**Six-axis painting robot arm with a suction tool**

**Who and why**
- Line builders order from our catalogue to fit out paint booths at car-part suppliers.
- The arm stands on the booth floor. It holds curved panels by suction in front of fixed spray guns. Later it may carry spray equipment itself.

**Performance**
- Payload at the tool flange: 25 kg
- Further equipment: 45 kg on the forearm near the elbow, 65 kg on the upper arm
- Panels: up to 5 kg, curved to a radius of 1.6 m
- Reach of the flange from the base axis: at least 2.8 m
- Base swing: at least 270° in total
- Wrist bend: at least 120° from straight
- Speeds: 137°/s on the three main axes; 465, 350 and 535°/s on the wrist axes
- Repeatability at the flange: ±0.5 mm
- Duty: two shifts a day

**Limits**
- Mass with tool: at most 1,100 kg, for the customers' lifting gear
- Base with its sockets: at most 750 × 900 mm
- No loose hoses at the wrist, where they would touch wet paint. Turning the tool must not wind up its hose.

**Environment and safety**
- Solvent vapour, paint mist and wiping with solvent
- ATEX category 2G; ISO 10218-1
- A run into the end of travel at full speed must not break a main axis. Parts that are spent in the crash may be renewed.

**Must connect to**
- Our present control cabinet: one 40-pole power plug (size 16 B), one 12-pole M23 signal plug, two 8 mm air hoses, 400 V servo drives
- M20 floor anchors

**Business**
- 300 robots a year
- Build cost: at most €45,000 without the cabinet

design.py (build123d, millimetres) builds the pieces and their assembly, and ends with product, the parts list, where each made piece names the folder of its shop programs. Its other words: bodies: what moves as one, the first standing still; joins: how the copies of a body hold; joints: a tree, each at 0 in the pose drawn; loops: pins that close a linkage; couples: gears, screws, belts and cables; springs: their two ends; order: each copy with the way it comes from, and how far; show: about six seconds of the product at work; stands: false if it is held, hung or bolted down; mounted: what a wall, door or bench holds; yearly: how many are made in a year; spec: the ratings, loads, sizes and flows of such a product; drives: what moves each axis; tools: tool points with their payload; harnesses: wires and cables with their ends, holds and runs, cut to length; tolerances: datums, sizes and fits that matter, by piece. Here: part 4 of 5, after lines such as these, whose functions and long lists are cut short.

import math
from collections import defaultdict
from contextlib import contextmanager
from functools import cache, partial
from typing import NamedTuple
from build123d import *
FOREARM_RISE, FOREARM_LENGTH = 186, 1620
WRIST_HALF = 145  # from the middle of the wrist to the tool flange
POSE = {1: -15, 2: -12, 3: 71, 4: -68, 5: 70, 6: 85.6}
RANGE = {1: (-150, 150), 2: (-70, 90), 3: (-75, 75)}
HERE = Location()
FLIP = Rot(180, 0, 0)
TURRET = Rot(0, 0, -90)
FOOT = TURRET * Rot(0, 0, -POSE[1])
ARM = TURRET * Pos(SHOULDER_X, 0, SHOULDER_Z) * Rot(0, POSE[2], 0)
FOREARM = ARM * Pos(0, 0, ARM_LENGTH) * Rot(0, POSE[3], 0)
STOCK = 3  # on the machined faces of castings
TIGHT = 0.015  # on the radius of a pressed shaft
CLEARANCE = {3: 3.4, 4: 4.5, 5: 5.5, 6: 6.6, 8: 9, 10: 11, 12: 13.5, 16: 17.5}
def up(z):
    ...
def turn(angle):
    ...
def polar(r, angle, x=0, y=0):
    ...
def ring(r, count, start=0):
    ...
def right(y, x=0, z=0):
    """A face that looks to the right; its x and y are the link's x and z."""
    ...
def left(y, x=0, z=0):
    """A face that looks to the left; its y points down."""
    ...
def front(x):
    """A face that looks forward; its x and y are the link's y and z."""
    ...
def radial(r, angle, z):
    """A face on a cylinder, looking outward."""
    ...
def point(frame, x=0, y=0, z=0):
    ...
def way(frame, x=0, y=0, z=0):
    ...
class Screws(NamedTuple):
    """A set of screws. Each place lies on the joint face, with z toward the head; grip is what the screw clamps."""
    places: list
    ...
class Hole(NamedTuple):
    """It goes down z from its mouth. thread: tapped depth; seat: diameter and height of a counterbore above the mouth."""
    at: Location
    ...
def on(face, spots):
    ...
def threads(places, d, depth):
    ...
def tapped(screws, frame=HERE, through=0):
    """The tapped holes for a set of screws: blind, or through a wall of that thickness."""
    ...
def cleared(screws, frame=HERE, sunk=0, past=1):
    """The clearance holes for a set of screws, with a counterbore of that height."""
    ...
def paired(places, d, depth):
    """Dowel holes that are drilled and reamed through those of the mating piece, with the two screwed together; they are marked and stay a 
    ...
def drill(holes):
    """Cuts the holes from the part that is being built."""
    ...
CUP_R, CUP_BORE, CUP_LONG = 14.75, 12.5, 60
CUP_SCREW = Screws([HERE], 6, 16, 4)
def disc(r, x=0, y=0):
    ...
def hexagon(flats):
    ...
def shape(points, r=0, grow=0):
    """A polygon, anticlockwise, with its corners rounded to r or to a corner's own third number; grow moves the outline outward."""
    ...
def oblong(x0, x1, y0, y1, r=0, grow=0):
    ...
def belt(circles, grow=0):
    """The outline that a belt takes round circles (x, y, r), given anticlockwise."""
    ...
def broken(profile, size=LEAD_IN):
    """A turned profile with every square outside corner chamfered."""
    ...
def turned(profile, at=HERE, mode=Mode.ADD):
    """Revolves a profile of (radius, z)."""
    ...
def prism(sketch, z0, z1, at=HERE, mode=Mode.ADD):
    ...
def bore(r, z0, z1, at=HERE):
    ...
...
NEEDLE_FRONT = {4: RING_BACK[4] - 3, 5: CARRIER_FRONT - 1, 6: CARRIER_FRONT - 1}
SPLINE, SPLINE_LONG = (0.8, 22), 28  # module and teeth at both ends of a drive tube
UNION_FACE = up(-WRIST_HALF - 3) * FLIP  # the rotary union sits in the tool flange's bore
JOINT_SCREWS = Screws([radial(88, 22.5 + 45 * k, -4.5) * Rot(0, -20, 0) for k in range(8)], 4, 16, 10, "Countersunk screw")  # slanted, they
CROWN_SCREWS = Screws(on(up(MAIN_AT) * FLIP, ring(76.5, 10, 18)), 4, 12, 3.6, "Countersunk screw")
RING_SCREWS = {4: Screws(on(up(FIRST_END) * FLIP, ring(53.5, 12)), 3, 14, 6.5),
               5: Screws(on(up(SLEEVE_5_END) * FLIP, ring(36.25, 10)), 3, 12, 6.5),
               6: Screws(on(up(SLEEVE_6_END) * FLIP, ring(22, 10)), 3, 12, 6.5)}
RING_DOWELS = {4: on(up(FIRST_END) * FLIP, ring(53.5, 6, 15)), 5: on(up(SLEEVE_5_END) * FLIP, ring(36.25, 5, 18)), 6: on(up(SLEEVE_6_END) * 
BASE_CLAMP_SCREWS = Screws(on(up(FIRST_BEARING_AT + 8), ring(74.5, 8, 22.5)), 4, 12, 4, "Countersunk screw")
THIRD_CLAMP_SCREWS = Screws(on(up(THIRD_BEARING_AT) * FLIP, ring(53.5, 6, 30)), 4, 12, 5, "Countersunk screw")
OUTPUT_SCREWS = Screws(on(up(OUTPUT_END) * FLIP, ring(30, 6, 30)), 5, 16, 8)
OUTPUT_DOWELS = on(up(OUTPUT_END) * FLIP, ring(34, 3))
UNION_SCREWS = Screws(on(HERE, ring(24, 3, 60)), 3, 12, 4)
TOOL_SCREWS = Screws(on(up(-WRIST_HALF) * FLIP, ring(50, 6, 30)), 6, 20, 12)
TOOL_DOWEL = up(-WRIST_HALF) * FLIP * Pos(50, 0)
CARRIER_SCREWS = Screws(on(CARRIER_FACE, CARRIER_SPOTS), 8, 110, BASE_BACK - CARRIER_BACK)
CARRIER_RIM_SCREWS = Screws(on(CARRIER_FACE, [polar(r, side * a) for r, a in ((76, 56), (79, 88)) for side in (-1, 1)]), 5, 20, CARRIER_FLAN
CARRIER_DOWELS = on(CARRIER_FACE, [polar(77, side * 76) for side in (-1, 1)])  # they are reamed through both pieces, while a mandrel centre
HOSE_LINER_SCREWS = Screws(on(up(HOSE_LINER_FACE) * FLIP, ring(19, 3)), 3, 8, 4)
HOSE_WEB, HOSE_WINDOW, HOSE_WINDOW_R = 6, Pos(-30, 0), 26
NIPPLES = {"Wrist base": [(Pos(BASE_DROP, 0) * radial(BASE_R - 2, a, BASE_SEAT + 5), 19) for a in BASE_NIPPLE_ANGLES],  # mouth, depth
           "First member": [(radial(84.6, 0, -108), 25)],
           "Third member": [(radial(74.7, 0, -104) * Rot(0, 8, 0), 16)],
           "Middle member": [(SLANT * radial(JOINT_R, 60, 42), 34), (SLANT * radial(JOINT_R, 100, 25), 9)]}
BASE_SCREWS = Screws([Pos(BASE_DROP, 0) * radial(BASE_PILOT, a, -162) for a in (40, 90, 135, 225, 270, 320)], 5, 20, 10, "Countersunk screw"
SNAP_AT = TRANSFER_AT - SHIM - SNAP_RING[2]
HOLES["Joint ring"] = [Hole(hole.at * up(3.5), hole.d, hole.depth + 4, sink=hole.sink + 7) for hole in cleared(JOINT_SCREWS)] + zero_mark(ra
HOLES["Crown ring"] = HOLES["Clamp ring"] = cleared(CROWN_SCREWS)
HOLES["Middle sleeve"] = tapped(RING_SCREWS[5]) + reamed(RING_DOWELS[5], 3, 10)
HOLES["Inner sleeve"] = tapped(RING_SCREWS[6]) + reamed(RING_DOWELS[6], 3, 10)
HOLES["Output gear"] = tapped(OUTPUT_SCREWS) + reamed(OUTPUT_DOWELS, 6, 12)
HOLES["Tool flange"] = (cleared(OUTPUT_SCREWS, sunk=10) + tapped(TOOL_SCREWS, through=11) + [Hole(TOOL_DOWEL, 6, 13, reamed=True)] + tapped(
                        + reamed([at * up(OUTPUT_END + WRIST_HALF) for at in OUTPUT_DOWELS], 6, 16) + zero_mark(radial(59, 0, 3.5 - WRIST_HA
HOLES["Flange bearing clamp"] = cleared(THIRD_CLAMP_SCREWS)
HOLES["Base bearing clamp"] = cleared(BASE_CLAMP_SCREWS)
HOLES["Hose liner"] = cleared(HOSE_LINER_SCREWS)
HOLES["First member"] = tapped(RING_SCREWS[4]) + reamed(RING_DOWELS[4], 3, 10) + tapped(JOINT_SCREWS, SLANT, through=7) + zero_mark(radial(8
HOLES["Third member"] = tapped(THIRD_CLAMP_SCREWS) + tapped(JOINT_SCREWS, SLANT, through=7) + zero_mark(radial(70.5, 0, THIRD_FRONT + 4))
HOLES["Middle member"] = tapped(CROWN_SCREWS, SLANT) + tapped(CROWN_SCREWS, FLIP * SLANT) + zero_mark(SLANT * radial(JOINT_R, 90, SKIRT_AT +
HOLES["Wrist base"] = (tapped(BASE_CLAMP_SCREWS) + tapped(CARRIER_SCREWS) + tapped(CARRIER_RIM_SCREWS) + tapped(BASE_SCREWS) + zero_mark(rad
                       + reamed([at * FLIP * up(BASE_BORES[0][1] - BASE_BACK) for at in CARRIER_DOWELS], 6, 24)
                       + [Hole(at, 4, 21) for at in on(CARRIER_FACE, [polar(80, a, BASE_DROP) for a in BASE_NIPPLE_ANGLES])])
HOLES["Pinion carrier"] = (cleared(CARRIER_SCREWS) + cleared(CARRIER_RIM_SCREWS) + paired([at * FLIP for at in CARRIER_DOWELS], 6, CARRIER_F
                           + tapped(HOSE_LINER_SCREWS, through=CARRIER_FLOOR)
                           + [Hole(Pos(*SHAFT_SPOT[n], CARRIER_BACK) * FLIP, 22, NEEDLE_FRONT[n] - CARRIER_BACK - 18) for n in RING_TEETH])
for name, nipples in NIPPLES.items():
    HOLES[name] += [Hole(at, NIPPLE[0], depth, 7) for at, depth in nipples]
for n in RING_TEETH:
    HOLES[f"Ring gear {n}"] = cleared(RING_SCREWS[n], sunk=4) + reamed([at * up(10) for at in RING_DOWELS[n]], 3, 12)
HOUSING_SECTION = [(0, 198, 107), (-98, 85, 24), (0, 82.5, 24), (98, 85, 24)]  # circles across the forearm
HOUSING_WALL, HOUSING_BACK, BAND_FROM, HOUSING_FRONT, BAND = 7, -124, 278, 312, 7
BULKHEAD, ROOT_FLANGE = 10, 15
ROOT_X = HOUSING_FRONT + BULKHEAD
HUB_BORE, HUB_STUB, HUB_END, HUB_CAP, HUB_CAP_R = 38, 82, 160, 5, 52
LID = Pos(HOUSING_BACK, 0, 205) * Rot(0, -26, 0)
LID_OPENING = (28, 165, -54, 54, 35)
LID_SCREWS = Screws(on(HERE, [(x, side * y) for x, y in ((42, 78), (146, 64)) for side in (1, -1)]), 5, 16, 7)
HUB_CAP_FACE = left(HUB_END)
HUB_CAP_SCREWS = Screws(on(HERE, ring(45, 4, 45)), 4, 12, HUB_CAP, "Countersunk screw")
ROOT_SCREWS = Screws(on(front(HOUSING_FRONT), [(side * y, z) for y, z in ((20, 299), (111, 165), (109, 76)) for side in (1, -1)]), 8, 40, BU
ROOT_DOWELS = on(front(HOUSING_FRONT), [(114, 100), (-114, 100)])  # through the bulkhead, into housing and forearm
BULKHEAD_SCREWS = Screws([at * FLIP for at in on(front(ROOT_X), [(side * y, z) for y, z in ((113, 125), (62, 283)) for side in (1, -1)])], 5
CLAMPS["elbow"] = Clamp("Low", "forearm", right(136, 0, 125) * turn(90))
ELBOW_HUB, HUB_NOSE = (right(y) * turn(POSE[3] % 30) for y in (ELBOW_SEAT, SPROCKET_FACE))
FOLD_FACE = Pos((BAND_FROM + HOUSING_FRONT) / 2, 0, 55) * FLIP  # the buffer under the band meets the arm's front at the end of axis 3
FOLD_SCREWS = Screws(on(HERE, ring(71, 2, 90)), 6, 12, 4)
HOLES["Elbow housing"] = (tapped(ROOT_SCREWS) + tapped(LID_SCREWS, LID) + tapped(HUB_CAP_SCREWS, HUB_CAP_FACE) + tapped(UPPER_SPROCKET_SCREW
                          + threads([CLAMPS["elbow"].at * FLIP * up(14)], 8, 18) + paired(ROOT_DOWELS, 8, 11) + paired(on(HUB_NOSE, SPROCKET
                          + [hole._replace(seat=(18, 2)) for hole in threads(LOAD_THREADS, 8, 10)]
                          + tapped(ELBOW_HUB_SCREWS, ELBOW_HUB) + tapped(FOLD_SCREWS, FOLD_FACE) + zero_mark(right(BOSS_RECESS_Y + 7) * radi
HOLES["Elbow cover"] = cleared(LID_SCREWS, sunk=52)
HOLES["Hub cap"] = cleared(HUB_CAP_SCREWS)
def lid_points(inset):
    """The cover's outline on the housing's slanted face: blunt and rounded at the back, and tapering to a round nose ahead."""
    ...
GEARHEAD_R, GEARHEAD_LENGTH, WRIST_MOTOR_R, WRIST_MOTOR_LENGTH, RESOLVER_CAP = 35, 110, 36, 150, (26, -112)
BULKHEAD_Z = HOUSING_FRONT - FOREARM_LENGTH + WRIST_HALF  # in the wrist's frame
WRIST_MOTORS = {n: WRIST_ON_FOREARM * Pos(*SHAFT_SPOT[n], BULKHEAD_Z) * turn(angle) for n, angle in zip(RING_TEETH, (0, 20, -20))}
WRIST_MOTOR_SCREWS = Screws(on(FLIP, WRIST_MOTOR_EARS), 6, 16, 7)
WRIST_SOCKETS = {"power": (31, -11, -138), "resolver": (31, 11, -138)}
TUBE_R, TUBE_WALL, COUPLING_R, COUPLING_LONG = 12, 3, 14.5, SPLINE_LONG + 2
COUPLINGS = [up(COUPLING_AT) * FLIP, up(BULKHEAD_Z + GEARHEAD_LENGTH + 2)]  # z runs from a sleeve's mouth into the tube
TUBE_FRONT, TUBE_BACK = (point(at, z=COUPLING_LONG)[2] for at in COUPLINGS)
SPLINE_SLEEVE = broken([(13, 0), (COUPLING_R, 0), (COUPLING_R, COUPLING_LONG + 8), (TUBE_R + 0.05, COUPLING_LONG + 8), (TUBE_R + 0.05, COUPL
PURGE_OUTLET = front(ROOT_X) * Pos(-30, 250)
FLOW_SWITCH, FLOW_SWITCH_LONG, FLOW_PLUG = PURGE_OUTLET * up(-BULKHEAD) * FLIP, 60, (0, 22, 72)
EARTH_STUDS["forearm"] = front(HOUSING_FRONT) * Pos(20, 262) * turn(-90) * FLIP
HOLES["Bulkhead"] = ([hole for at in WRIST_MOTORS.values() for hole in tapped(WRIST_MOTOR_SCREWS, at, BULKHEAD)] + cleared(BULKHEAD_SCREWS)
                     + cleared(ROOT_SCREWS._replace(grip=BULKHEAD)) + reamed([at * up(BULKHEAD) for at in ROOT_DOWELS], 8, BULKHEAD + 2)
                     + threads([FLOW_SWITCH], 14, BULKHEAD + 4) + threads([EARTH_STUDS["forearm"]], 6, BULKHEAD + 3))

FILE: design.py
def make_bulkhead():
    """Closes the purged motor room against the hose way, and carries the three wrist motors."""
    with BuildPart() as bulkhead:
        prism(belt(HOUSING_SECTION, BAND), HOUSING_FRONT, ROOT_X, front(0))
        for at in WRIST_MOTORS.values():
            bore(GEARHEAD_R, -1, BULKHEAD + 1, at)
        drill(HOLES["Bulkhead"])
    return bulkhead.part


def make_relief_valve():
    """Keeps the overpressure, and lets the purge air out at the far end of its way. Its inlet is the stud, which reaches into the motor room."""
    with BuildPart() as valve:
        prism(hexagon(19), 0, 10)
        turned(broken([(0, -2 * BULKHEAD), (7, -2 * BULKHEAD), (7, 0), (9, 0), (9, 28), (0, 28)]))
        bore(5, -2 * BULKHEAD, 28)
    return valve.part


def make_flow_switch():
    """It sits on the relief valve's inlet, so all air that leaves passes its vane."""
    with BuildPart() as switch:
        prism(oblong(-14, 14, -14, 34, 6), 0, FLOW_SWITCH_LONG)
        prism(disc(6, *FLOW_PLUG[:2]), FLOW_SWITCH_LONG, FLOW_PLUG[2])
        bore(7, 0, BULKHEAD + 2)
        bore(5, 0, FLOW_SWITCH_LONG)
    return switch.part


def make_drive_tube():
    return lathe_part([(TUBE_R - TUBE_WALL, TUBE_BACK), (TUBE_R, TUBE_BACK), (TUBE_R, TUBE_FRONT), (TUBE_R - TUBE_WALL, TUBE_FRONT)])


def make_spline_sleeve():
    """One is welded to each end of a drive tube. Its coned mouth finds the gearhead's pointed shaft from 6 aside."""
    with BuildPart() as sleeve:
        turned(SPLINE_SLEEVE)
        prism(sleeve_spline(), 0, COUPLING_LONG + 1, mode=Mode.SUBTRACT)
    return sleeve.part


def sleeve_spline():
    return spur(*SPLINE, 0, 1 - TIGHT / SPLINE[0])


# ---------------------------------------------------------------- Forearm
FOREARM_END, FOREARM_WALL, WRIST_SEAT_FLOOR = FOREARM_LENGTH - WRIST_HALF + BASE_SEAT, 8, BASE_BACK - CARRIER_FLANGE - 1.5
# x, half width, bottom, top, height of the widest line, fullness of the lower half, height of the crease on each flank
FOREARM_ROWS = [(330, 100, 66, 292, 180, 4.5, 3), (400, 99, 66, 282, 177, 4.2, 4), (600, 97, 67, 262, 167, 3.4, 6), (900, 94, 69, 252, 161, 2.9, 7), (1215, 89, 71, 247, 159, 2.5, 7),
                (1270, 94, 72, 261, 166, 2.2, 5), (FOREARM_END, 101, 72, 274, 173, 2, 1)]
CREASE_AT, CREASE_WIDE = 60, 45  # degrees from the keel, and to each side
FUNNEL_X, FUNNEL_Y, FUNNEL_Z = 356, 137, 246
FUNNEL_MOUTH = Pos(FUNNEL_X, FUNNEL_Y, FUNNEL_Z) * turn(180) * front(0)
FUNNEL_KEEPERS = [FUNNEL_MOUTH * up(STOCK) * turn(angle) for angle in (70, 250)]
FUNNEL_ROWS = [(FUNNEL_X - STOCK, [(FUNNEL_Y, FUNNEL_Z, 39), (0, 225, 62.5)]), (385, [(FUNNEL_Y - 3, FUNNEL_Z - 3, 39), (0, 220, 62.5)]), (650, [(52, 188, 36), (0, 186, 45)])]
HOSE_EYES = [(690, 14, 205), (860, 0, 198), (1030, 0, 190)]  # in webs under the roof, which keep the hose off the drive tubes
HOLES["Forearm"] = ([Hole(at * up(BULKHEAD) * FLIP, CLEARANCE[8], ROOT_FLANGE + 1) for at in ROOT_SCREWS.places] + cleared(BASE_SCREWS, WRIST_ON_FOREARM)
                    + tapped(BULKHEAD_SCREWS) + paired([at * up(BULKHEAD) * FLIP for at in ROOT_DOWELS], 8, 10)
                    + [hole for at in FUNNEL_KEEPERS for hole in tapped(KEEPER_SCREWS, at)])


def forearm_row(x):
    """The row at x, on smooth curves through the given ones."""
    k = max(i for i, row in enumerate(FOREARM_ROWS[:-1]) if i == 0 or row[0] <= x)
    before, a, b, after = (FOREARM_ROWS[min(max(i, 0), len(FOREARM_ROWS) - 1)] for i in range(k - 1, k + 3))
    h = b[0] - a[0]
    t, out = (x - a[0]) / h, []
    for i in range(1, len(a)):
        rate = (b[i] - a[i]) / h
        near = [(q[i] - p[i]) / (q[0] - p[0]) if q is not p else rate for p, q in ((before, a), (b, after))]
        s0, s1 = (2 * rate * r / (rate + r) if rate * r > 0 else 0 for r in near)
        out.append(a[i] + h * t * (s0 + t * (3 * rate - 2 * s0 - s1 + t * (s0 + s1 - 2 * rate))))
    return out


def forearm_section(x, wall):
    half, bottom, top, widest, full, crease = forearm_row(x)

    def spot(angle):
        c, s = polar(1, angle - 90)
        high, n = (top - widest - wall, 2) if s > 0 else (widest - bottom - wall, full)
        near = max(1 - abs(min(abs(angle), 360 - angle) - CREASE_AT) / CREASE_WIDE, 0)
        r = (abs(c) ** n + abs(s) ** n) ** (-1 / n) + crease / half * near ** 2
        return Vector((half - wall) * r * c, widest + high * r * s * (1 - 0.05 * abs(r * c) * (s < 0)))
    return Face(Wire([Edge.make_spline([spot(a) for a in angles], parameters=list(angles))
                      for angles in (range(-CREASE_AT, CREASE_AT + 1, 15), range(CREASE_AT, 361 - CREASE_AT, 15))]))


def forearm_tube(wall, x0, x1):
    stations = [x0 + (x1 - x0) * k / 22 for k in range(23)]
    lofted([(x, forearm_section(x, wall)) for x in stations], front(0), ruled=False)


def gearhead_swells(wall, start):
    """Room for the three gearheads in the forearm's root"""
    for at in WRIST_MOTORS.values():
        turned([(0, start), (GEARHEAD_R + 2 + wall, start), (GEARHEAD_R + 2 + wall, GEARHEAD_LENGTH + 3), (18 + wall, GEARHEAD_LENGTH + 120), (0, GEARHEAD_LENGTH + 120)], at)

@cache
def forearm_outside():
    with BuildPart() as forearm:
        forearm_tube(0, FOREARM_ROWS[0][0], FOREARM_END - 8)
        gearhead_swells(6, BULKHEAD + 5)
        lofted([(x, belt(circles)) for x, circles in FUNNEL_ROWS], front(0))
        turned([(0, BASE_SEAT - 22), (BASE_R - 6, BASE_SEAT - 22), (BASE_R + 2, BASE_SEAT - 16), (BASE_R + 2, BASE_SEAT + STOCK), (0, BASE_SEAT + STOCK)], WRIST_ON_FOREARM * Pos(BASE_DROP, 0))
        prism(belt(HOUSING_SECTION, BAND), ROOT_X - STOCK, ROOT_X + ROOT_FLANGE, front(0))
    return forearm.part


@cache
def forearm_room():
    with BuildPart() as room:
        forearm_tube(FOREARM_WALL, ROOT_X - STOCK - 1, FOREARM_END - 22)
        gearhead_swells(0, BULKHEAD - STOCK - 1)
        prism(disc(BASE_PILOT - STOCK, BASE_DROP), BASE_SEAT - 24, BASE_SEAT + STOCK + 1, WRIST_ON_FOREARM)
        lofted([(FUNNEL_X - STOCK - 1, disc(CONDUIT_R - STOCK, FUNNEL_Y, FUNNEL_Z)), (385, disc(CONDUIT_R - STOCK, FUNNEL_Y - 3, FUNNEL_Z - 3)), (620, disc(34, 48, 188))], front(0))
        for x, y, z in HOSE_EYES:
            prism(belt([(y, z, 21), (y, z + 70, 34)]) - disc(12, y, z), x - 3.5, x + 3.5, front(0), Mode.SUBTRACT)
    return room.part


def make_forearm():
    with BuildPart() as forearm:
        add(forearm_outside())
        add(forearm_room(), mode=Mode.SUBTRACT)
        faced(front(FOREARM_END))
        faced(front(ROOT_X) * FLIP)
        bore(BASE_PILOT, WRIST_SEAT_FLOOR, BASE_SEAT + 1, WRIST_ON_FOREARM * Pos(BASE_DROP, 0))
        bore(CONDUIT_R, -20, STOCK + 1, FUNNEL_MOUTH)
        drill(HOLES["Forearm"])
    return forearm.part


# ---------------------------------------------------------------- The tool: x runs away from the flange, z is the way the pads look
TOOL_ON_FLANGE = Plane((0, 0, -WRIST_HALF), (0, 0, -1), (1, 0, 0)).location
TOOL = FLANGE * TOOL_ON_FLANGE
TOOL_HALF, TOOL_LOW, TOOL_HIGH, TOOL_PLATE, RAIL = 100, -68, 92, 12, 8
RAIL_OUTLINE = [(0, TOOL_LOW), (16, TOOL_LOW), (30, -36, 22), (420, -30, 200), (566, -42, 4), (566, -14, 4), (400, 14, 200), (42, 18, 45), (16, TOOL_HIGH), (0, TOOL_HIGH)]
BRIDGE_HALF, PAD_Y = 42, 46
PAD_AT, PAD_TURNS = Pos(0, -PAD_Y, TOOL_PLATE), (0, 180, -60)
PAD_R, PAD_FROM, PAD_TO = 61, 30, 42
PANEL_R, PAD_ANGLES = 1600, (0, 5.3, 9.3)  # each pad stands square on one curved panel, whose bow takes 1.2 of the foam
BRIDGES = [Pos(270, 0, 46 - PANEL_R) * Rot(0, angle, 0) * up(PANEL_R - PAD_TO - TOOL_PLATE) * turn(180 * k) for k, angle in enumerate(PAD_ANGLES)]
RAIL_SPOTS = [(TOOL_PLATE / 2, z) for z in (-54, 12, 78)] + [point(at, x, 0, TOOL_PLATE / 2)[::2] for at in BRIDGES for x in (-25, 25)]
RAIL_HOLES = [*[(x, -2) for x in (50, 110, 160, 192, 218, 324, 360)], (468, -14), (522, -24)]  # spare, and for ties
RAIL_SCREWS = {side: Screws(side_spots(side, TOOL_HALF, RAIL_SPOTS), 5, 20, RAIL, "Countersunk screw") for side in (1, -1)}
EDGE_HOLES = [hole for side in (1, -1) for hole in tapped(RAIL_SCREWS[side])]
HOLES["Tool plate"] = (cleared(TOOL_SCREWS, TOOL_ON_FLANGE.inverse()) + [Hole(TOOL_ON_FLANGE.inverse() * TOOL_DOWEL * up(TOOL_PLATE), 6.1, TOOL_PLATE + 1)]
                       + [hole for hole in EDGE_HOLES if hole.at.position.X < TOOL_PLATE])
HOLES["Pad bridge"] = ([hole._replace(at=BRIDGES[0].inverse() * hole.at) for hole in EDGE_HOLES if abs(hole.at.position.X - BRIDGES[0].position.X) < BRIDGE_HALF]
                       + threads([PAD_AT], 12, TOOL_PLATE + 4))
for side, name in ((1, "Left rail"), (-1, "Right rail")):
    HOLES[name] = cleared(RAIL_SCREWS[side]) + [Hole(at, 6, RAIL + 1) for at in side_spots(side, TOOL_HALF + RAIL, RAIL_HOLES)]


def tool_plate_outline():
    with BuildSketch() as outline:
        add(oblong(-TOOL_HALF, TOOL_HALF, TOOL_LOW, TOOL_HIGH))
        Circle(30.2, mode=Mode.SUBTRACT)
        with Locations((-68, 22), (68, 22)):
            RectangleRounded(24, 48, 9, mode=Mode.SUBTRACT)
    return outline.face()


def pad_bridge_outline():
    with BuildSketch() as outline:
        Rectangle(2 * BRIDGE_HALF, 2 * TOOL_HALF)
        with Locations((0, PAD_Y + 6)):
            Circle(22, mode=Mode.SUBTRACT)
        Circle(14, mode=Mode.SUBTRACT)
    return outline.face()


def make_tool_plate():
    return plate_part(tool_plate_outline(), TOOL_PLATE, HOLES["Tool plate"], front(0))


def make_pad_bridge():
    return plate_part(pad_bridge_outline(), TOOL_PLATE, HOLES["Pad bridge"])


def rail_face(side):
    return right(TOOL_HALF + RAIL if side > 0 else -TOOL_HALF)


def make_rail(side):
    return plate_part(shape(RAIL_OUTLINE), RAIL, HOLES["Left rail" if side > 0 else "Right rail"], rail_face(side))


PAD_PORT = (-PAD_R, 0, 20)


def make_pad_back():
    with BuildPart() as back:
        turned([(0, -TOOL_PLATE), (6, -TOOL_PLATE), (6, 0), (18, 0), (18, 10), (PAD_R - 10, 12), (PAD_R - 5, 17), (PAD_R - 4, PAD_FROM), (46, PAD_FROM), (46, 17), (0, 17)])
        for at in (radial(PAD_R - 1, angle, 23) for angle in (60, 300)):  # the catches that hold the foam
            prism(oblong(-5, 5, -12, 12, 2), -8, 0, at)
            bore(3, -3, 0, at)
        prism(disc(6), PAD_PORT[0], -47, Pos(0, 0, PAD_PORT[2]) * front(0))
        bore(2.5, PAD_PORT[0], -40, Pos(0, 0, PAD_PORT[2]) * front(0))
    return back.part


def make_pad():
    with BuildPart() as pad:
        prism(disc(PAD_R), PAD_FROM, PAD_TO)
        fillet(pad.faces().sort_by(Axis.Z)[-1].edges(), 3)
        with BuildSketch(Plane.XY.offset(PAD_FROM)):
            with Locations((0, 0), *ring(20, 4, 20), *ring(36, 8)):
                Circle(7)  # at 0.6 bar the holes of three pads hold 360 N
        extrude(amount=PAD_TO - PAD_FROM, mode=Mode.SUBTRACT)
    return pad.part


def make_dowel(d, length):
    """ISO 8734; its middle lies on the joint face."""
    return lathe_part(broken([(0, -length / 2), (d / 2 + TIGHT, -length / 2), (d / 2 + TIGHT, length / 2), (0, length / 2)], 0.3))


# ---------------------------------------------------------------- Gaskets
# Covers lie on these. Faces that carry load or a unit (drive housings, reducers, bulkhead, bracket, valve box) take flange sealant.
GASKET, SQUEEZED = 1, 0.8
GASKETS = {  # outline, opening, the cover's screws and the frame that they are given in
    "Bottom gasket": (disc(BOTTOM_R), disc(FOOT_R - FOOT_WALL + 1), BOTTOM_SCREWS, BOTTOM_FACE),
    "Connector gasket": (oblong(*CONNECTOR_OUTLINE), oblong(*CONNECTOR_WINDOW), CONNECTOR_SCREWS, CONNECTOR_FACE),
    "Tail cover gasket": (oblong(*TAIL_COVER), oblong(-92, 92, -92, 92, 8), TAIL_SCREWS, TAIL_FACE),
    "Tail cap gasket": (oblong(*CAP_OUTLINE), oblong(-112, 112, -112, 112, 30), CAP_SCREWS, CAP_FACE),
    "Drive cover gasket": (disc(LEG_R) + drive_cover_outline(0) + leg_box_outline(0), leg_room_outline(2), COVER_SCREWS, HERE),
    "Hood gasket": (hood_outline(HOOD_ROWS[0], 0), hood_room_outline(1), HOOD_SCREWS, HERE),
    "Hatch gasket": (oblong(*HATCH), oblong(*HATCH_OPENING, 8), HATCH_BOLTS, HERE),
    "Front gasket": (oblong(*FRONT_COVER), oblong(*FRONT_COVER, -28), FRONT_BOLTS, HERE),
    "Rear gasket": (oblong(*REAR_COVER), oblong(*REAR_OPENING), REAR_BOLTS, HERE),
    "Elbow disc gasket": (disc(DISC_R), disc(148), DISC_SCREWS, HERE),
    "Elbow cover gasket": (shape(lid_points(0), 20), oblong(*LID_OPENING), LID_SCREWS, HERE),
    "Hub cap gasket": (disc(HUB_CAP_R), disc(HUB_BORE), HUB_CAP_SCREWS, HERE)}


def gasket_outline(name):
    outline, opening, screws, frame = GASKETS[name]
    with BuildSketch() as sheet:
        add(outline)
        add(opening, mode=Mode.SUBTRACT)
        with Locations(*[tuple(point(frame.inverse() * at)[:2]) for at in screws.places]):
            Circle(CLEARANCE[screws.d] / 2, mode=Mode.SUBTRACT)
    return sheet.face()


def make_gasket(name):
    return plate_part(gasket_outline(name), GASKET)


# ---------------------------------------------------------------- Order of assembly
PLACES, BODIES, FASTENERS = defaultdict(list), defaultdict(list, foot=[]), {}
ORDER, JOINS, JOINTS, COUPLES = [], [], [], []
bench = [ORDER]


def stand(piece, body, places):
    """Gives new copies of a piece their places and their body, and returns their names."""
    names = []
    for at in places if isinstance(places, list) else [places]:
        PLACES[piece].append(at)
        names.append(f"{piece}-{len(PLACES[piece])}")
    BODIES[body] += names
    return names


def put(piece, body, places, come=None, travel=60, then=()):
    """One step of the assembly; come is a direction, or 1 or -1 for the piece's own z; then: further moves of its way out."""
    names = stand(piece, body, places)
    come = way(PLACES[piece][-1], z=come) if come in (1, -1) else come
    moves = {"path": [[travel * v for v in come], *then]} if then else {"from": come, "travel": travel}
    bench[-1].append({"put": names, **(moves if come else {})})
    return names if isinstance(places, list) else names[0]


def put_unit(parts, come, travel=60):
    """The parts (piece, body, place) of a bought unit go in together."""
    names = [stand(*part)[0] for part in parts]
    bench[-1].append({"put": names, "from": way(parts[0][2], z=come) if come in (1, -1) else come, "travel": travel})
    return names


def put_bearing(name, outer, inner, at, come, travel=60):
    return put_unit([(f"{name} outer ring", outer, at), (f"{name} inner ring", inner, at)], come, travel)


def fasten(screws, body, frame, travel=0, then=()):
    piece = f"{screws.kind} M{screws.d}x{screws.length}"
    FASTENERS[piece] = screws
    steps = defaultdict(list)
    for at in screws.places:
        steps[tuple(way(frame * at, z=1))].append(frame * at * up(screws.grip))
    for places in steps.values():
        put(piece, body, places, 1, travel or screws.length + 20, then)


@contextmanager
def group(name, come=None, travel=100):
    """What is built aside, and then put in as one."""
    bench.append([])
    yield
    steps = bench.pop()
    bench[-1] += [{"group": name, "steps": steps}, {"put": ["@" + name], **({"from": come, "travel": travel} if come else {})}]


def press(a, b):
    JOINS.append([a, b, "press"])


def seat(rings, housing, shaft):
    press(rings[0], housing)
    press(rings[1], shaft)


def hinge(name, parent, body, frame, **more):
    JOINTS.append({"name": name, "type": "hinge", "on": parent, "moves": body, "at": point(frame), "axis": way(frame, z=1), **more})


def couple(follows, drive, ratio, between, **more):
    COUPLES.append({"follows": follows, "drive": drive, "ratio": ratio, "between": between, **more})


def shift(frame, x=0, y=0, z=0):
    return [b - a for a, b in zip(point(frame), point(frame, x, y, z))]


def put_clamp(name, travel=CLAMP_STUD + 2, then=()):
    size, body, at = CLAMPS[name]
    CLAMPED[name] = put(f"{size} cable clamp", body, LINKS[body] * at, 1, travel, then)


def put_screwed(piece, body, frame, screws, travel=60):
    """A cover, or anything else that goes on along its screws."""
    put(piece, body, frame, way(frame * screws.places[0], z=1), travel)
    fasten(screws, body, frame)


def put_gasket(name, body, face):
    """Returns the shift that it gives its cover."""
    put(name, body, face, 1, 30)
    return Pos(*[SQUEEZED * v for v in way(face, z=1)])


def put_sealed(piece, gasket, body, face, screws, travel=60):
    put_screwed(piece, body, put_gasket(gasket, body, face) * face, screws, travel)


def put_dowels(size, body, places, *tight_in):
    for dowel in put(f"Dowel {size}", body, places, 1, 65):
        for copy in tight_in:
            press(dowel, copy)


def put_cups(body, places):
    for at in places:
        put("Crush cup", body, at, 1, 20)
        fasten(CUP_SCREW, body, at, CUP_LONG + 20)


def put_earth_stud(link, travel):
    EARTHED[link] = put("Earth stud", link, LINKS[link] * EARTH_STUDS[link], 1, travel)


LINKS = {"foot": FOOT, "turret": TURRET, "arm": ARM, "forearm": FOREARM}
CLAMPED, EARTHED, PILOT_FITTINGS = {}, {}, []
DRIVE_AT = {n: TURRET * at for n, at in DRIVE.items()}
IDLER_AT = {n: at * Pos(*IDLER_SPOT[n]) for n, at in DRIVE_AT.items()}
MOTOR_AT = {n: at * Pos(*MOTOR_SPOT[n]) * turn(180 * (n == 3)) for n, at in DRIVE_AT.items()}
OUTPUT_BODY = {1: "foot", 2: "arm", 3: "chain hub"}


def idler_tooth(n):
    return meshed(0, WHEEL_TEETH, IDLER_ANGLE[n], IDLER_TEETH)


def put_idler(n):
    with group(f"idler {n}", way(DRIVE_AT[n], z=-1)):
        idler = put("Idler", f"idler {n}", IDLER_AT[n] * turn(idler_tooth(n)))
        for z, come in zip(IDLER_BEARINGS, (-1, 1)):
            seat(put_bearing("Idler bearing", f"idler {n}", "turret", IDLER_AT[n] * up(z), come), idler, f"Idler axle-{n}")
            if come < 0:
                put("Idler spacer", "turret", IDLER_AT[n] * up(z + IDLER_BEARING[2]), 1)
    if n == 1:  # it goes up the reducer's seat, then sideways; a mandrel through the plug hole centres and backs it while the axle is pressed in
        bench[-1][-1] = {"put": bench[-1][-1]["put"], "path": [point(TURRET, -IDLER_SPOT[1][0], -IDLER_SPOT[1][1]), [0, 0, -120]]}
    put_screwed("Idler axle", "turret", IDLER_AT[n], AXLE_SCREWS, 320)
    put_screwed("Idler retainer", "turret", IDLER_AT[n], RETAINER_SCREW)
    press(put("Cable tube", "turret", DRIVE_AT[n], -1, 160), ("Turret-1", "Left drive housing-1", "Right drive housing-1")[n - 1])

def put_reducer(n):
    put_unit([("Reducer case", "turret", DRIVE_AT[n]), ("Reducer carrier", OUTPUT_BODY[n], OUTPUT_AT[n]), ("Reducer input", f"wheel {n}", DRIVE_AT[n])], 1, 130)
    if n > 1:
        fasten(CASE_SCREWS, "turret", DRIVE_AT[n])
        fasten(CARRIER_BOLTS, OUTPUT_BODY[n], OUTPUT_AT[n])
    put_screwed("Input wheel", f"wheel {n}", DRIVE_AT[n], WHEEL_SCREWS)
    press(put("Tube seal", f"wheel {n}", DRIVE_AT[n] * up(GEAR_TO) * FLIP, -1), f"Input wheel-{n}")


def put_motor(n):
    toward = math.degrees(math.atan2(MOTOR_SPOT[n][1] - IDLER_SPOT[n][1], MOTOR_SPOT[n][0] - IDLER_SPOT[n][0]))
    rotor_at = MOTOR_AT[n] * turn(meshed(idler_tooth(n), IDLER_TEETH, toward, PINION_TEETH))
    with group(f"motor {n}", way(MOTOR_AT[n], z=1), 320):
        rotor = put_unit([("Main motor", "turret", MOTOR_AT[n]), ("Main motor rotor", f"rotor {n}", rotor_at)], 1)[1]
        press(put("Motor pinion", f"rotor {n}", rotor_at, -1), rotor)
    fasten(MOTOR_SCREWS, "turret", MOTOR_AT[n])


OUTPUT_AT = {1: FOOT * DRIVE[1], 2: ARM * left(HUB_Y), 3: ARM * right(-HUB_Y)}


def assemble_base():
    put("Turret", "turret", TURRET)
    for name in ROOF_CLAMPS:
        put_clamp(name, 40, [shift(TURRET, -200, -CLAMPS[name].at.position.Y), shift(TURRET, x=-400)])
    put_idler(1)
    put("Screw plug M36", "turret", TURRET * IDLER_PLUG, 1)
    put("Screw plug M14", "turret", [TURRET * hole.at for hole in TAIL_PLUGS], 1)
    for hole in CHEEK_PLUGS:
        put("Taper plug M14", "turret", TURRET * hole.at, 1, 30)
    with group("reducer 1", [0, 0, -1], 130):
        put_reducer(1)
    fasten(TURRET_SCREWS, "turret", DRIVE_AT[1])
    put("Foot", "foot", FOOT, -1, 120)
    fasten(FOOT_SCREWS, "foot", OUTPUT_AT[1])
    put_clamp("foot")
    put_cups("foot", [FOOT * at for at in FOOT_CUPS])
    put_cups("turret", [TURRET * at for at in REAR_CUPS])
    put_earth_stud("foot", 110)
    put_earth_stud("turret", 280)
    put_motor(1)
    put("Eye bolt", "turret", [TURRET * at for at in EYES], 1)
    fasten(FRONT_PLUGS, "turret", TURRET)


def put_pivot(body, at, host):
    bush = put("Pivot bush", body, at, 1, 30)
    press(bush, host)
    return bush


def close_pivot(body, at, travel=75, then=()):
    put("Washer M16", body, at * up(PIVOT_FACE + PIVOT_END), 1, travel, then)
    fasten(PIVOT_SCREW, body, at, travel, then)


def assemble_balancer():
    foot = put("Can foot", "can", CAN)
    press(put("Rod bush", "can", CAN, -1), foot)
    JOINS.append([put("Spring guide", "can", CAN, 1), foot, "glue"])
    can = put("Spring can", "can", CAN, 1, GUIDE_TO - GUIDE_FROM)
    fasten(CAN_FOOT_SCREWS, "can", CAN)
    JOINS.append([put("Can liner", "can", CAN, 1, CAN_LENGTH + 20), can, "glue"])
    put("Grease nipple", "can", CAN * CAN_NIPPLE, 1, 20)
    for name in SPRINGS:
        put(name, "can", CAN * up(CAN_BOTTOM), 1, CAN_LENGTH + 20)
    put("Pull rod", "rod", ROD, -1, CAN_LENGTH + 20)
    put_screwed("Piston", "rod", ROD, PISTON_SCREW, 100)
    put_screwed("Can head", "can", CAN, CAN_HEAD_SCREWS)
    put_unit([("Rod end", "rod", ROD), ("Rod end ball", "turret", ROD)], -1)
    put_unit([("Rod end", "can", CAN * FLIP), ("Rod end ball", "arm", CAN)], -1)


def assemble_arm():
    with group("arm", way(ARM, z=1), 400):
        put("Arm", "arm", ARM)
        for name in ("arm foot", "arm head"):
            put_clamp(name, 100, [shift(ARM * BOX, z=(BOX.inverse() * FRONT_FACE).position.Z - (BOX.inverse() * CLAMPS[name].at).position.Z), shift(ARM * BOX, x=320)])
        put_earth_stud("arm", 300)
        press(put("Drum seal", "arm", ARM * left(ROOT_HALF - DRUM_SEAL[2]), 1), "Arm-1")
        with group("shoulder hub", way(ARM, y=1), 130):
            put("Shoulder hub", "arm", OUTPUT_AT[2])
            put("Anchor ring", "turret", DRIVE_AT[2], -1, 120)
            put_pivot("turret", DRIVE_AT[2] * ANCHOR_PIVOT, "Anchor ring-1")
            stop = DRIVE_AT[2] * STOP_BLOCK_AT
            put_dowels("10x35", "turret", [stop * at for at in STOP_BLOCK_DOWELS], "Anchor ring-1", "Stop block-1")
            put_screwed("Stop block", "turret", stop, STOP_BLOCK_SCREWS)
            put_cups("turret", [stop * at for at in FRONT_CUPS])
        put_dowels("10x35", "arm", [ARM * at for at in HUB_DOWELS], "Shoulder hub-1", "Arm-1")
        fasten(HUB_SCREWS, "arm", ARM)
        seat(put_bearing("Root bearing", "arm", "chain hub", ARM * right(ROOT_BEARING_AT), 1), "Arm-1", "Chain hub-1")
        put_screwed("Root bearing clamp", "arm", ARM, ROOT_CLAMP_SCREWS)
        put("Elbow buffer", "arm", ARM * BUFFER_AT, 1, 30)
        fasten(OIL_PLUG, "arm", ARM)
    put_dowels("10x35", "turret", [DRIVE_AT[2] * at for at in ANCHOR_DOWELS], "Anchor ring-1", "Turret-1")
    fasten(ANCHOR_RING_SCREWS, "turret", DRIVE_AT[2])
    put_reducer(2)
    with group("balancer"):
        assemble_balancer()
    off_pin = 2 * PIVOT_END + 0.6
    leaning = CAN * Rot(-CAN_LEAN, 0, 0)
    ORDER[-1] = {"put": ["@balancer"], "turn": {"at": point(CAN), "axis": way(CAN, x=-1), "angle": CAN_LEAN},
                 "path": [shift(leaning, z=50), shift(CAN, y=CAN_ASIDE - 0.7), shift(leaning, z=1290)]}
    with group("balancer bracket"):
        put_pivot("arm", ARM * BRACKET_FACE * UPPER_PIVOT, put("Balancer bracket", "arm", ARM * BRACKET_FACE))
    ORDER[-1] = {"put": ["@balancer bracket"], "path": [shift(ARM, y=off_pin), shift(ARM, z=120)]}
    fasten(BRACKET_SCREWS, "arm", ARM * BRACKET_FACE)
    close_pivot("arm", ARM * BRACKET_FACE * UPPER_PIVOT, 110, [shift(ARM, -40, 0, -45), shift(ARM, y=-170)])
    close_pivot("turret", DRIVE_AT[2] * ANCHOR_PIVOT, 122, [[0, 0, -ANCHOR_R], shift(TURRET, y=-260)])
    put("Screw plug M14", "arm", [ARM * BRACKET_FACE * at for at in JACK_PLUGS], 1)
    put("Guard post", "arm", on(ARM * GUARD_SEAT, GUARD_SPOTS), 1, 260)
    put_screwed("Harness guard", "arm", ARM * GUARD_SEAT * up(GUARD_POST), GUARD_SCREWS, 220)
    put("Chain hub", "chain hub", OUTPUT_AT[3], 1, 220)
    put_reducer(3)
    for side, n, name in ((1, 2, "Left"), (-1, 3, "Right")):
        put_dowels("10x35", "turret", [TURRET * at for at in CHEEK_DOWELS[side]], "Turret-1")
        with group(f"drive housing {n}", way(DRIVE_AT[n], z=1), 130):
            put(f"{name} drive housing", "turret", TURRET)
            put_idler(n)
            put_clamp(f"{name.lower()} leg")
        for at in CHEEK_SCREWS[side].places:
            fasten(CHEEK_SCREWS[side]._replace(places=[at]), "turret", TURRET)
        fasten(LEG_SCREWS[side], "turret", TURRET)
        put_motor(n)
    put("Measuring board", "turret", TURRET * BOARD_AT, 1, 110)
    fasten(BOARD_SCREWS, "turret", TURRET)


RING_TURN = {4: POSE[4], 5: POSE[4] + POSE[5] * CROWN_5_TEETH.teeth / SLEEVE_5_TEETH.teeth, 6: POSE[4] + POSE[6]}
RING_BODY = {4: "first member", 5: "middle sleeve", 6: "inner sleeve"}
SHAFT = {n: WRIST * Pos(*SHAFT_SPOT[n]) * turn(meshed(RING_TURN[n], RING_TEETH[n], SHAFT_ANGLE[n], WRIST_PINION) % (360 / WRIST_PINION)) for n in RING_TEETH}
TRANSFER_RATIO = SLEEVE_6_TEETH.teeth / CROWN_6_TEETH.teeth


def assemble_wrist():
    def ring_gear(n, shaft):
        gear = put(f"Ring gear {n}", RING_BODY[n], WRIST * turn(RING_TURN[n]), -1, 100)
        put_dowels("3x16", RING_BODY[n], [WRIST * turn(RING_TURN[n]) * at for at in RING_DOWELS[n]], shaft, gear)
        fasten(RING_SCREWS[n], RING_BODY[n], WRIST * turn(RING_TURN[n]))
    put("Wrist base", "forearm", WRIST)
    put_bearing("Slim bearing", "forearm", "first member", WRIST * up(FIRST_BEARING_AT), 1)
    put("Base bearing clamp", "forearm", WRIST, 1)
    fasten(BASE_CLAMP_SCREWS, "forearm", WRIST)
    put("First member", "first member", FIRST, 1)
    for z, come in zip(SLEEVE_5_BEARINGS, (1, -1)):
        seat(put_bearing("Sleeve bearing", "first member", "middle sleeve", FIRST * up(z), come, 140), "First member-1", "Middle sleeve-1")
    ring_gear(4, "First member-1")
    put("Shim 80", "middle sleeve", FIRST * up(SLEEVE_5_BEARINGS[0] + SLEEVE_BEARING[2]), 1, 140)
    put("Middle sleeve", "middle sleeve", WRIST * turn(RING_TURN[5]), 1, 200)
    for z, come in zip(SLEEVE_6_BEARINGS, (1, -1)):
        seat(put_bearing("Core bearing", "middle sleeve", "inner sleeve", FIRST * up(z), come, 140), "Middle sleeve-1", "Inner sleeve-1")
    put("Shim 80", "middle sleeve", FIRST * up(SLEEVE_5_BEARINGS[1] - SHIM), -1)
    ring_gear(5, "Middle sleeve-1")
    put("Shim 50", "inner sleeve", FIRST * up(SLEEVE_6_BEARINGS[0] + CORE_BEARING[2]), 1, 140)
    put("Inner sleeve", "inner sleeve", WRIST * turn(RING_TURN[6]), 1, 200)
    put("Shim 50", "inner sleeve", FIRST * up(SLEEVE_6_BEARINGS[1] - SHIM), -1)
    ring_gear(6, "Inner sleeve-1")
    put_dowels("6x20", "forearm", [WRIST * at * up(CARRIER_FLANGE - 10) for at in CARRIER_DOWELS], "Wrist base-1", "Pinion carrier-1")
    with group("pinions", way(WRIST, z=-1), 80):
        put("Pinion carrier", "forearm", WRIST)
        for n in RING_TEETH:
            for z, come in ((CARRIER_BACK, -1), (NEEDLE_FRONT[n] - NEEDLE_BEARING[2], 1)):
                press(put("Needle bearing", "forearm", SHAFT[n] * up(z), come), "Pinion carrier-1")
            put("Thrust washer", "forearm", SHAFT[n] * up(NEEDLE_FRONT[n]), 1)
            shaft = put(f"Pinion shaft {n}", f"shaft {n}", SHAFT[n], 1, 140)
            put("Thrust washer", "forearm", SHAFT[n] * up(CARRIER_BACK) * FLIP, 1)
            with group(f"drive tube {n}", way(WRIST, z=-1)):
                tube = put("Drive tube", f"shaft {n}", SHAFT[n])
                sleeves = [put("Spline sleeve", f"shaft {n}", SHAFT[n] * at, -1) for at in COUPLINGS]
                JOINS.extend([sleeve, tube, "weld"] for sleeve in sleeves)
            press(sleeves[0], shaft)
    fasten(CARRIER_SCREWS, "forearm", WRIST)
    fasten(CARRIER_RIM_SCREWS, "forearm", WRIST)
    put_screwed("Hose liner", "forearm", WRIST, HOSE_LINER_SCREWS, 180)
    with group("middle member", way(FIRST * SLANT, z=1)):
        put("Middle member", "middle member", MIDDLE)
        JOINS.append([put("Grommet", "middle member", MIDDLE * HOSE_WINDOW, -1, 35, [shift(MIDDLE * SLANT, z=-100)]), "Middle member-1", "snap"])
        for member, side, joint, clamp, sense in (("first", FIRST * SLANT, MIDDLE * SLANT, "Crown ring", 1), ("third", THIRD * SLANT, MIDDLE * FLIP * SLANT, "Clamp ring", -1)):
            with group(f"{member} transfer ring", way(side, z=-1)):
                transfer = put("Transfer ring", f"{member} transfer", side * turn(sense * POSE[6] * TRANSFER_RATIO))
                put("Shim 120", f"{member} transfer", joint * up(TRANSFER_AT + SLIM_BEARING[2]), -1)
                press(put_bearing("Slim bearing", "middle member", f"{member} transfer", joint * up(TRANSFER_AT), -1)[1], transfer)
                put("Shim 120", f"{member} transfer", joint * up(TRANSFER_AT - SHIM), -1)
                JOINS.append([put("Snap ring", f"{member} transfer", joint * up(SNAP_AT), -1), transfer, "snap"])
            with group(f"{member} joint ring", way(side, z=-1)):
                put("Joint ring", f"{member} member", side)
                press(put("Joint seal", f"{member} member", side, 1), f"Joint ring-{len(PLACES['Joint ring'])}")
            put("Shim 170", f"{member} member", joint * up(MAIN_AT + MAIN_BEARING[2]), -1)
            put_bearing("Main bearing", f"{member} member", "middle member", joint * up(MAIN_AT), -1)
            put("Shim 170", f"{member} member", joint * up(SPIGOT_END), -1)
            put(clamp, "middle member", joint, -1)
            fasten(CROWN_SCREWS, "middle member", joint)
    fasten(JOINT_SCREWS, "first member", FIRST * SLANT, 18)
    with group("third member", way(THIRD * SLANT, z=-1)):
        put("Third member", "third member", THIRD)
        put_bearing("Flange bearing", "third member", "flange", THIRD * up(THIRD_BEARING_AT), -1)
        put("Flange bearing clamp", "third member", THIRD, -1)
        fasten(THIRD_CLAMP_SCREWS, "third member", THIRD)
        put("Shim 80", "flange", THIRD * up(THIRD_BEARING_AT + FLANGE_BEARING[2]), 1, 150)
        put("Output gear", "flange", FLANGE, 1, 150)
        put("Shim 80", "flange", THIRD * up(THIRD_BEARING_AT - SHIM), -1)
        with group("tool flange", way(FLANGE, z=-1), 60):
            put_dowels("6x20", "flange", [FLANGE * TOOL_DOWEL], put("Tool flange", "flange", FLANGE))
        put_dowels("6x20 coiled", "flange", [FLANGE * at for at in OUTPUT_DOWELS], "Output gear-1", "Tool flange-1")
        fasten(OUTPUT_SCREWS, "flange", FLANGE)
    fasten(JOINT_SCREWS, "third member", THIRD * SLANT, 18)
    for nipples, body, frame in zip(NIPPLES.values(), ("forearm", "first member", "third member", "middle member"), (WRIST, FIRST, THIRD, MIDDLE)):
        for at, _ in nipples:
            put("Grease nipple", body, frame * at, 1, 20)


def assemble_forearm():
    put_unit([("Elbow bearing outer ring", "arm", ARM * ELBOW * right(ELBOW_SEAT)), ("Elbow bearing inner ring", "forearm", FOREARM * ELBOW_HUB)], 1, 130)
    fasten(ELBOW_BEARING_SCREWS, "arm", ARM * ELBOW * right(ELBOW_SEAT))
    with group("forearm", way(ARM, y=1), 300):
        put("Forearm", "forearm", FOREARM)
        with group("wrist", way(FOREARM, x=1), 1000):
            assemble_wrist()
        fasten(BASE_SCREWS, "forearm", WRIST)
        put_dowels("8x28", "forearm", [FOREARM * at * up(BULKHEAD / 2) * FLIP for at in ROOT_DOWELS], "Forearm-1", "Bulkhead-1", "Elbow housing-1")
        with group("bulkhead", way(FOREARM, x=-1)):
            put("Bulkhead", "forearm", FOREARM)
            put("Relief valve", "forearm", FOREARM * PURGE_OUTLET, 1)
            put("Flow switch", "forearm", FOREARM * FLOW_SWITCH, 1)
            put_earth_stud("forearm", 30)
        fasten(BULKHEAD_SCREWS, "forearm", FOREARM)
        for n, at in WRIST_MOTORS.items():  # one at a time: each tube's end is seen through its open seat, and is turned from the wrist until the spline enters
            put_unit([("Wrist motor", "forearm", FOREARM * at), ("Wrist motor shaft", f"shaft {n}", SHAFT[n] * up(BULKHEAD_Z))], -1, 160)
            fasten(WRIST_MOTOR_SCREWS, "forearm", FOREARM * at, WRIST_MOTOR_LENGTH + 20)
        with group("elbow housing", way(FOREARM, x=-1), 190):
            put("Elbow housing", "forearm", FOREARM)
            put_clamp("elbow", 12, [shift(FOREARM, z=40), shift(FOREARM, 120, -40), shift(FOREARM, x=300)])
            put_screwed("Fold buffer", "forearm", FOREARM * FOLD_FACE, FOLD_SCREWS)
        for at in ROOT_SCREWS.places:
            fasten(ROOT_SCREWS._replace(places=[at]), "forearm", FOREARM, then=[shift(FOREARM, 0, at.position.Y, at.position.Z - FOREARM_RISE)])
    fasten(ELBOW_HUB_SCREWS, "forearm", FOREARM * ELBOW_HUB)
    put_dowels("10x35", "forearm", on(FOREARM * HUB_NOSE * up(35 / 2 - SPROCKET_DOWEL_DEEP), SPROCKET_DOWELS), "Elbow housing-1", "Sprocket-1")
    put("Sprocket", "forearm", ARM * UPPER_SPROCKET, 1, 100)
    fasten(UPPER_SPROCKET_SCREWS, "forearm", FOREARM * HUB_NOSE)
    ORDER.append({"put": stand("Elbow chain", "arm", ARM * right(CHAIN_Y)), "in_place": "threaded"})
    put_clamp("arm neck", 120)
    put("Elbow liner", "arm", ARM * LINER_FACE, 1, 170)
    fasten(LINER_SCREWS, "arm", ARM * LINER_FACE, 110)


def assemble_process_gear():
    with group("process box", way(ARM, y=1)):
        put("Process box", "arm", ARM * PROCESS_BOX)
        fasten(BOND_BOLT, "arm", ARM * PROCESS_BOX)
        put("Nut M8", "arm", ARM * PROCESS_BOX * BOND_BOLT.places[0] * FLIP, 1)
        put("Conduit block", "arm", ARM * CONDUIT_FOOT, 1)
        fasten(CONDUIT_SCREWS, "arm", ARM)
    fasten(PROCESS_BOX_SCREWS, "arm", ARM, then=[shift(ARM * BOX, x=320)])
    put_screwed("Pilot valve box", "arm", ARM * PILOT_AT, PILOT_SCREWS)
    for at in REGULATORS:
        put_screwed("Regulator", "arm", ARM * PILOT_AT * at, REGULATOR_SCREWS)
    for piece, at in zip(["Air fitting"] + ["Small air fitting"] * 4, PILOT_PORTS):
        PILOT_FITTINGS.append(put(piece, "arm", ARM * PILOT_AT * at, 1, 20))
    put_clamp("tool hose")
    put_screwed("Valve block", "arm", ARM * VALVE_AT, VALVE_SCREWS)
    for body, frame, keepers in (("arm", ARM * CONDUIT_FOOT, BLOCK_KEEPERS), ("forearm", FOREARM, FUNNEL_KEEPERS)):
        for at in keepers:
            put("Conduit keeper", body, frame * at, way(frame * at, x=1), 40)
            fasten(KEEPER_SCREWS, body, frame * at)

def assemble_tool():
    put_unit([("Rotary union", "flange", FLANGE * UNION_FACE), ("Union spindle", "union spindle", FLANGE * UNION_FACE)], 1)
    fasten(UNION_SCREWS, "flange", FLANGE * UNION_FACE)
    put("Tool plate", "flange", TOOL, way(TOOL, x=1))
    fasten(TOOL_SCREWS, "flange", FLANGE)
    put("Left rail", "flange", TOOL, way(TOOL, y=1))
    put("Pad bridge", "flange", [TOOL * at for at in BRIDGES], 1)
    fasten(RAIL_SCREWS[1], "flange", TOOL)
    put_screwed("Right rail", "flange", TOOL, RAIL_SCREWS[-1])
    for at, angle in zip(BRIDGES, PAD_TURNS):
        pad_at = TOOL * at * PAD_AT * turn(angle)
        put_unit([("Pad back", "flange", pad_at), ("Pad", "flange", pad_at)], 1)


def close_covers():
    panel = put_gasket("Connector gasket", "foot", FOOT * CONNECTOR_FACE) * FOOT
    put_screwed("Connector plate", "foot", panel, CONNECTOR_SCREWS)
    put_screwed("Power socket", "foot", panel, POWER_SCREWS)
    put_screwed("Signal socket", "foot", panel, SIGNAL_SCREWS)
    put("Air fitting", "foot", panel * SOCKET_AT["purge"], 1)
    put("Bulkhead union", "foot", panel * SOCKET_AT["air"], 1)
    put("Earth stud", "foot", FOOT * OUTER_EARTH, 1)
    EARTHED["plate"] = put("Earth stud", "foot", panel * PLATE_EARTH, 1)
    tail = put_gasket("Tail cover gasket", "turret", TURRET * TAIL_FACE) * TURRET
    with group("tail cover", way(TURRET, x=-1)):
        put("Tail cover", "turret", tail)
        put("Pressure switch", "turret", tail * PRESSURE_SWITCH, 1)
    fasten(TAIL_SCREWS, "turret", tail)
    cap = put_gasket("Tail cap gasket", "turret", TURRET * CAP_FACE) * TURRET
    put("Tail cap", "turret", cap * CAP_FACE, 1)
    fasten(CAP_SCREWS, "turret", cap)
    for side in (1, -1):
        put_sealed("Drive cover", "Drive cover gasket", "turret", TURRET * cover_face(side), COVER_SCREWS)
        put_sealed("Motor hood", "Hood gasket", "turret", TURRET * hood_face(side), HOOD_SCREWS, 200)
    for name, at in zip(("Upper hatch", "Lower hatch"), HATCH_FACES):
        put_sealed(name, "Hatch gasket", "arm", ARM * at, HATCH_BOLTS)
    put("Swivel fitting", "arm", [PLACES["Upper hatch"][0] * at for at in HATCH_FITTINGS], 1)
    for screws in (SIDE_BOLTS, SIDE_SCREW, BACK_SCREWS, BUFFER_PAD_BOLT):
        fasten(screws, "arm", ARM)
    put("Screw plug M14", "arm", [ARM * at for at in SIDE_PLUGS], 1)
    put_sealed("Front cover", "Front gasket", "arm", ARM * FRONT_FACE, FRONT_BOLTS, 30)
    for at in REAR_FACES:
        put_sealed("Rear cover", "Rear gasket", "arm", ARM * at, REAR_BOLTS)
    put_sealed("Elbow disc", "Elbow disc gasket", "arm", ARM * DISC_FACE, DISC_SCREWS)
    put_sealed("Elbow cover", "Elbow cover gasket", "forearm", FOREARM * LID, LID_SCREWS)
    put_sealed("Hub cap", "Hub cap gasket", "forearm", FOREARM * HUB_CAP_FACE, HUB_CAP_SCREWS)
    put_screwed("Bottom cover", "foot", put_gasket("Bottom gasket", "foot", FOOT * BOTTOM_FACE) * FOOT, BOTTOM_SCREWS)


with group("base"):
    assemble_base()
assemble_arm()
assemble_forearm()
assemble_process_gear()
assemble_tool()
close_covers()


# ---------------------------------------------------------------- Joints and drives
def link_main_axes():
    for n, parent, body, frame in ((1, "foot", "turret", DRIVE_AT[1] * up(CASE_FROM)), (2, "turret", "arm", DRIVE_AT[2] * up(CASE_FROM)), (3, "arm", "forearm", FOREARM * left(ELBOW_SEAT - 12))):
        hinge(f"axis {n}", parent, body, frame, range=[end - POSE[n] for end in RANGE[n]])
    hinge("chain hub", "arm", "chain hub", ARM * left(ROOT_BEARING_AT - 6))
    COUPLES.append({"follows": "chain hub", "drive": "axis 3", "between": ["Chain hub-1", "Sprocket-1"], "belt": "Elbow chain-1"})
    for n, drive, sense in ((1, "axis 1", -1), (2, "axis 2", 1), (3, "chain hub", -1)):
        for name, frame in (("wheel", DRIVE_AT[n] * up(CASE_TO)), ("idler", IDLER_AT[n] * up(GEAR_FROM)), ("rotor", MOTOR_AT[n] * up(WALL_TO))):
            hinge(f"{name} {n}", "turret", f"{name} {n}", frame)
        couple(f"wheel {n}", drive, sense * REDUCER_RATIO, [f"Reducer input-{n}", f"Reducer carrier-{n}"], unit=True)
        couple(f"idler {n}", f"wheel {n}", -WHEEL_TEETH / IDLER_TEETH, [f"Idler-{n}", f"Input wheel-{n}"])
        couple(f"rotor {n}", f"idler {n}", -IDLER_TEETH / PINION_TEETH, [f"Motor pinion-{n}", f"Idler-{n}"])
    hinge("can", "arm", "can", CAN * left(0), range=[-8, 8])
    JOINTS.append({"name": "rod", "type": "slide", "on": "can", "moves": "rod", "at": point(CAN, z=CAN_BOTTOM), "axis": way(CAN, z=-1), "range": [-2, 100]})


def link_wrist():
    hinge("axis 4", "forearm", "first member", WRIST * up(FIRST_BEARING_AT))
    hinge("axis 5", "first member", "middle member", FIRST * SLANT * up(MAIN_AT))
    hinge("second slant", "middle member", "third member", THIRD * SLANT * up(MAIN_AT))
    hinge("axis 6", "third member", "flange", THIRD * up(THIRD_BEARING_AT) * FLIP)
    hinge("union spindle", "flange", "union spindle", FLANGE * UNION_FACE * up(-14))
    hinge("middle sleeve", "first member", "middle sleeve", WRIST * up(FIRST_END))
    hinge("inner sleeve", "first member", "inner sleeve", WRIST * up(SLEEVE_5_END))
    hinge("first transfer", "first member", "first transfer", FIRST * SLANT * up(TRANSFER_AT))
    hinge("third transfer", "third member", "third transfer", THIRD * SLANT * up(TRANSFER_AT) * FLIP)
    couple("second slant", "axis 5", 1, ["Joint ring-2", "Joint ring-1"])
    couple("middle sleeve", "axis 5", CROWN_5_TEETH.teeth / SLEEVE_5_TEETH.teeth, ["Middle sleeve-1", "Crown ring-1"])
    couple("third transfer", "axis 6", TRANSFER_RATIO, ["Transfer ring-2", "Output gear-1"])
    couple("first transfer", "third transfer", 1, ["Transfer ring-1", "Transfer ring-2"])
    couple("inner sleeve", "first transfer", 1 / TRANSFER_RATIO, ["Inner sleeve-1", "Transfer ring-1"])
    for n, drive in ((4, "axis 4"), (5, "middle sleeve"), (6, "inner sleeve")):
        hinge(f"shaft {n}", "forearm", f"shaft {n}", SHAFT[n] * up(CARRIER_FRONT))
        couple(f"shaft {n}", drive, -RING_TEETH[n] / WRIST_PINION, [f"Pinion shaft {n}-1", f"Ring gear {n}-1"])


link_main_axes()
link_wrist()


# ---------------------------------------------------------------- Wiring
def end(copy, by, frame, **more):
    return {"on": copy, "by": by, "at": point(frame), "out": way(frame, z=1), "row": way(frame, x=1), **more}


def via(frame, *spots):
    return [point(frame, *spot) for spot in spots]


def clamp_hold(name):
    size, body, at = CLAMPS[name]
    return {"by": CLAMPED[name], "at": point(LINKS[body] * at * clamp_eye(size)), "along": way(LINKS[body] * at * clamp_eye(size), z=1)}


def motor_end(n, socket):
    if n < 4:
        return end(f"Main motor-{n}", {"power": "M23 6", "resolver": "M12 12"}[socket], MOTOR_AT[n] * up(WALL_TO) * Pos(*MOTOR_SOCKETS[socket]) * FLIP)
    return end(f"Wrist motor-{n - 3}", {"power": "Mini-Fit 2x3", "resolver": "Micro-Fit 2x5"}[socket], FOREARM * WRIST_MOTORS[n] * Pos(*WRIST_SOCKETS[socket]) * front(0),
               keyed="numbered sleeves")


def motor_wires(n):
    """In the order of a servo motor's M23 power socket, whose third pole is its leading earth contact."""
    size, amps, brake = (1.5, 7.5, 0.8) if n < 4 else (0.5, 2, 0.4)
    cores = [("U", size, "black", amps), ("V", size, "brown", amps), ("PE", size, "green-yellow", 0), ("BRAKE", 0.5, "red", brake), ("BRAKE_0V", 0.5, "blue", brake), ("W", size, "grey", amps)]
    return [[f"M{n}_{net}", f"power.{6 * n - 6 + pin}", f"power {n}.{pin}", f"{mm2} mm2 {colour} PTFE flex 600 V", a] for pin, (net, mm2, colour, a) in enumerate(cores, 1)]


MAKE_CONTACT, CAN_SUPPLY, CAN_PAIR = (1, 4), (2, 3), (4, 5)  # poles of the M12 sockets: a switch's to IEC 60947-5-2, the valve island's to CiA 303-1


def signal_cable(start, finish, nets, skip=0, poles=range(1, 9)):
    colours = ("brown", "white", "green", "yellow", "grey", "pink", "blue", "red")
    return {"kind": f"{len(nets)}x0.14 screened torsion cable", "from": start, "to": finish,
            "cores": [[net, str(skip + pin), str(pole), colour, 0.1] for pin, (net, pole, colour) in enumerate(zip(nets, poles, colours), 1)]}


def resolver_cable(n):
    """Four twisted pairs, each in its own screen. The screens' drain wire joins the board's chassis net to the motor's case."""
    cable = signal_cable(f"J{n}", f"resolver {n}", [f"EXA{n}", f"EXB{n}", f"SIN{n}", f"SIN{n}_LOW", f"COS{n}", f"COS{n}_LOW", f"PTC{n}", "GND"])
    return {**cable, "kind": "9x0.14 screened torsion cable, four screened pairs and their drain", "d": 6, "cores": [*cable["cores"], ["CHASSIS", "9", "9", "black"]]}


def hose(colour, d=6, start="a", finish="b"):
    return {"kind": f"{colour} PU hose {d}x{d - 2}", "d": d, "from": start, "to": finish}


def tied(*run):
    return {"via": list(run), "cover": "ties"}


def air_line(name, colour, d, a, b, length, points):
    return {"name": name, "ends": {"a": a, "b": b}, "runs": [["a", length, *points, "b"]], "cables": [hose(colour, d)]}


PANEL, TAIL = PLACES["Connector plate"][0], PLACES["Tail cover"][0]
UNDER_AXIS = [*via(FOOT, (-45, 0, 26)), "foot"]
MAIN_HARNESS = {
    "name": "Manipulator",
    "after": "Pilot valve box-1",
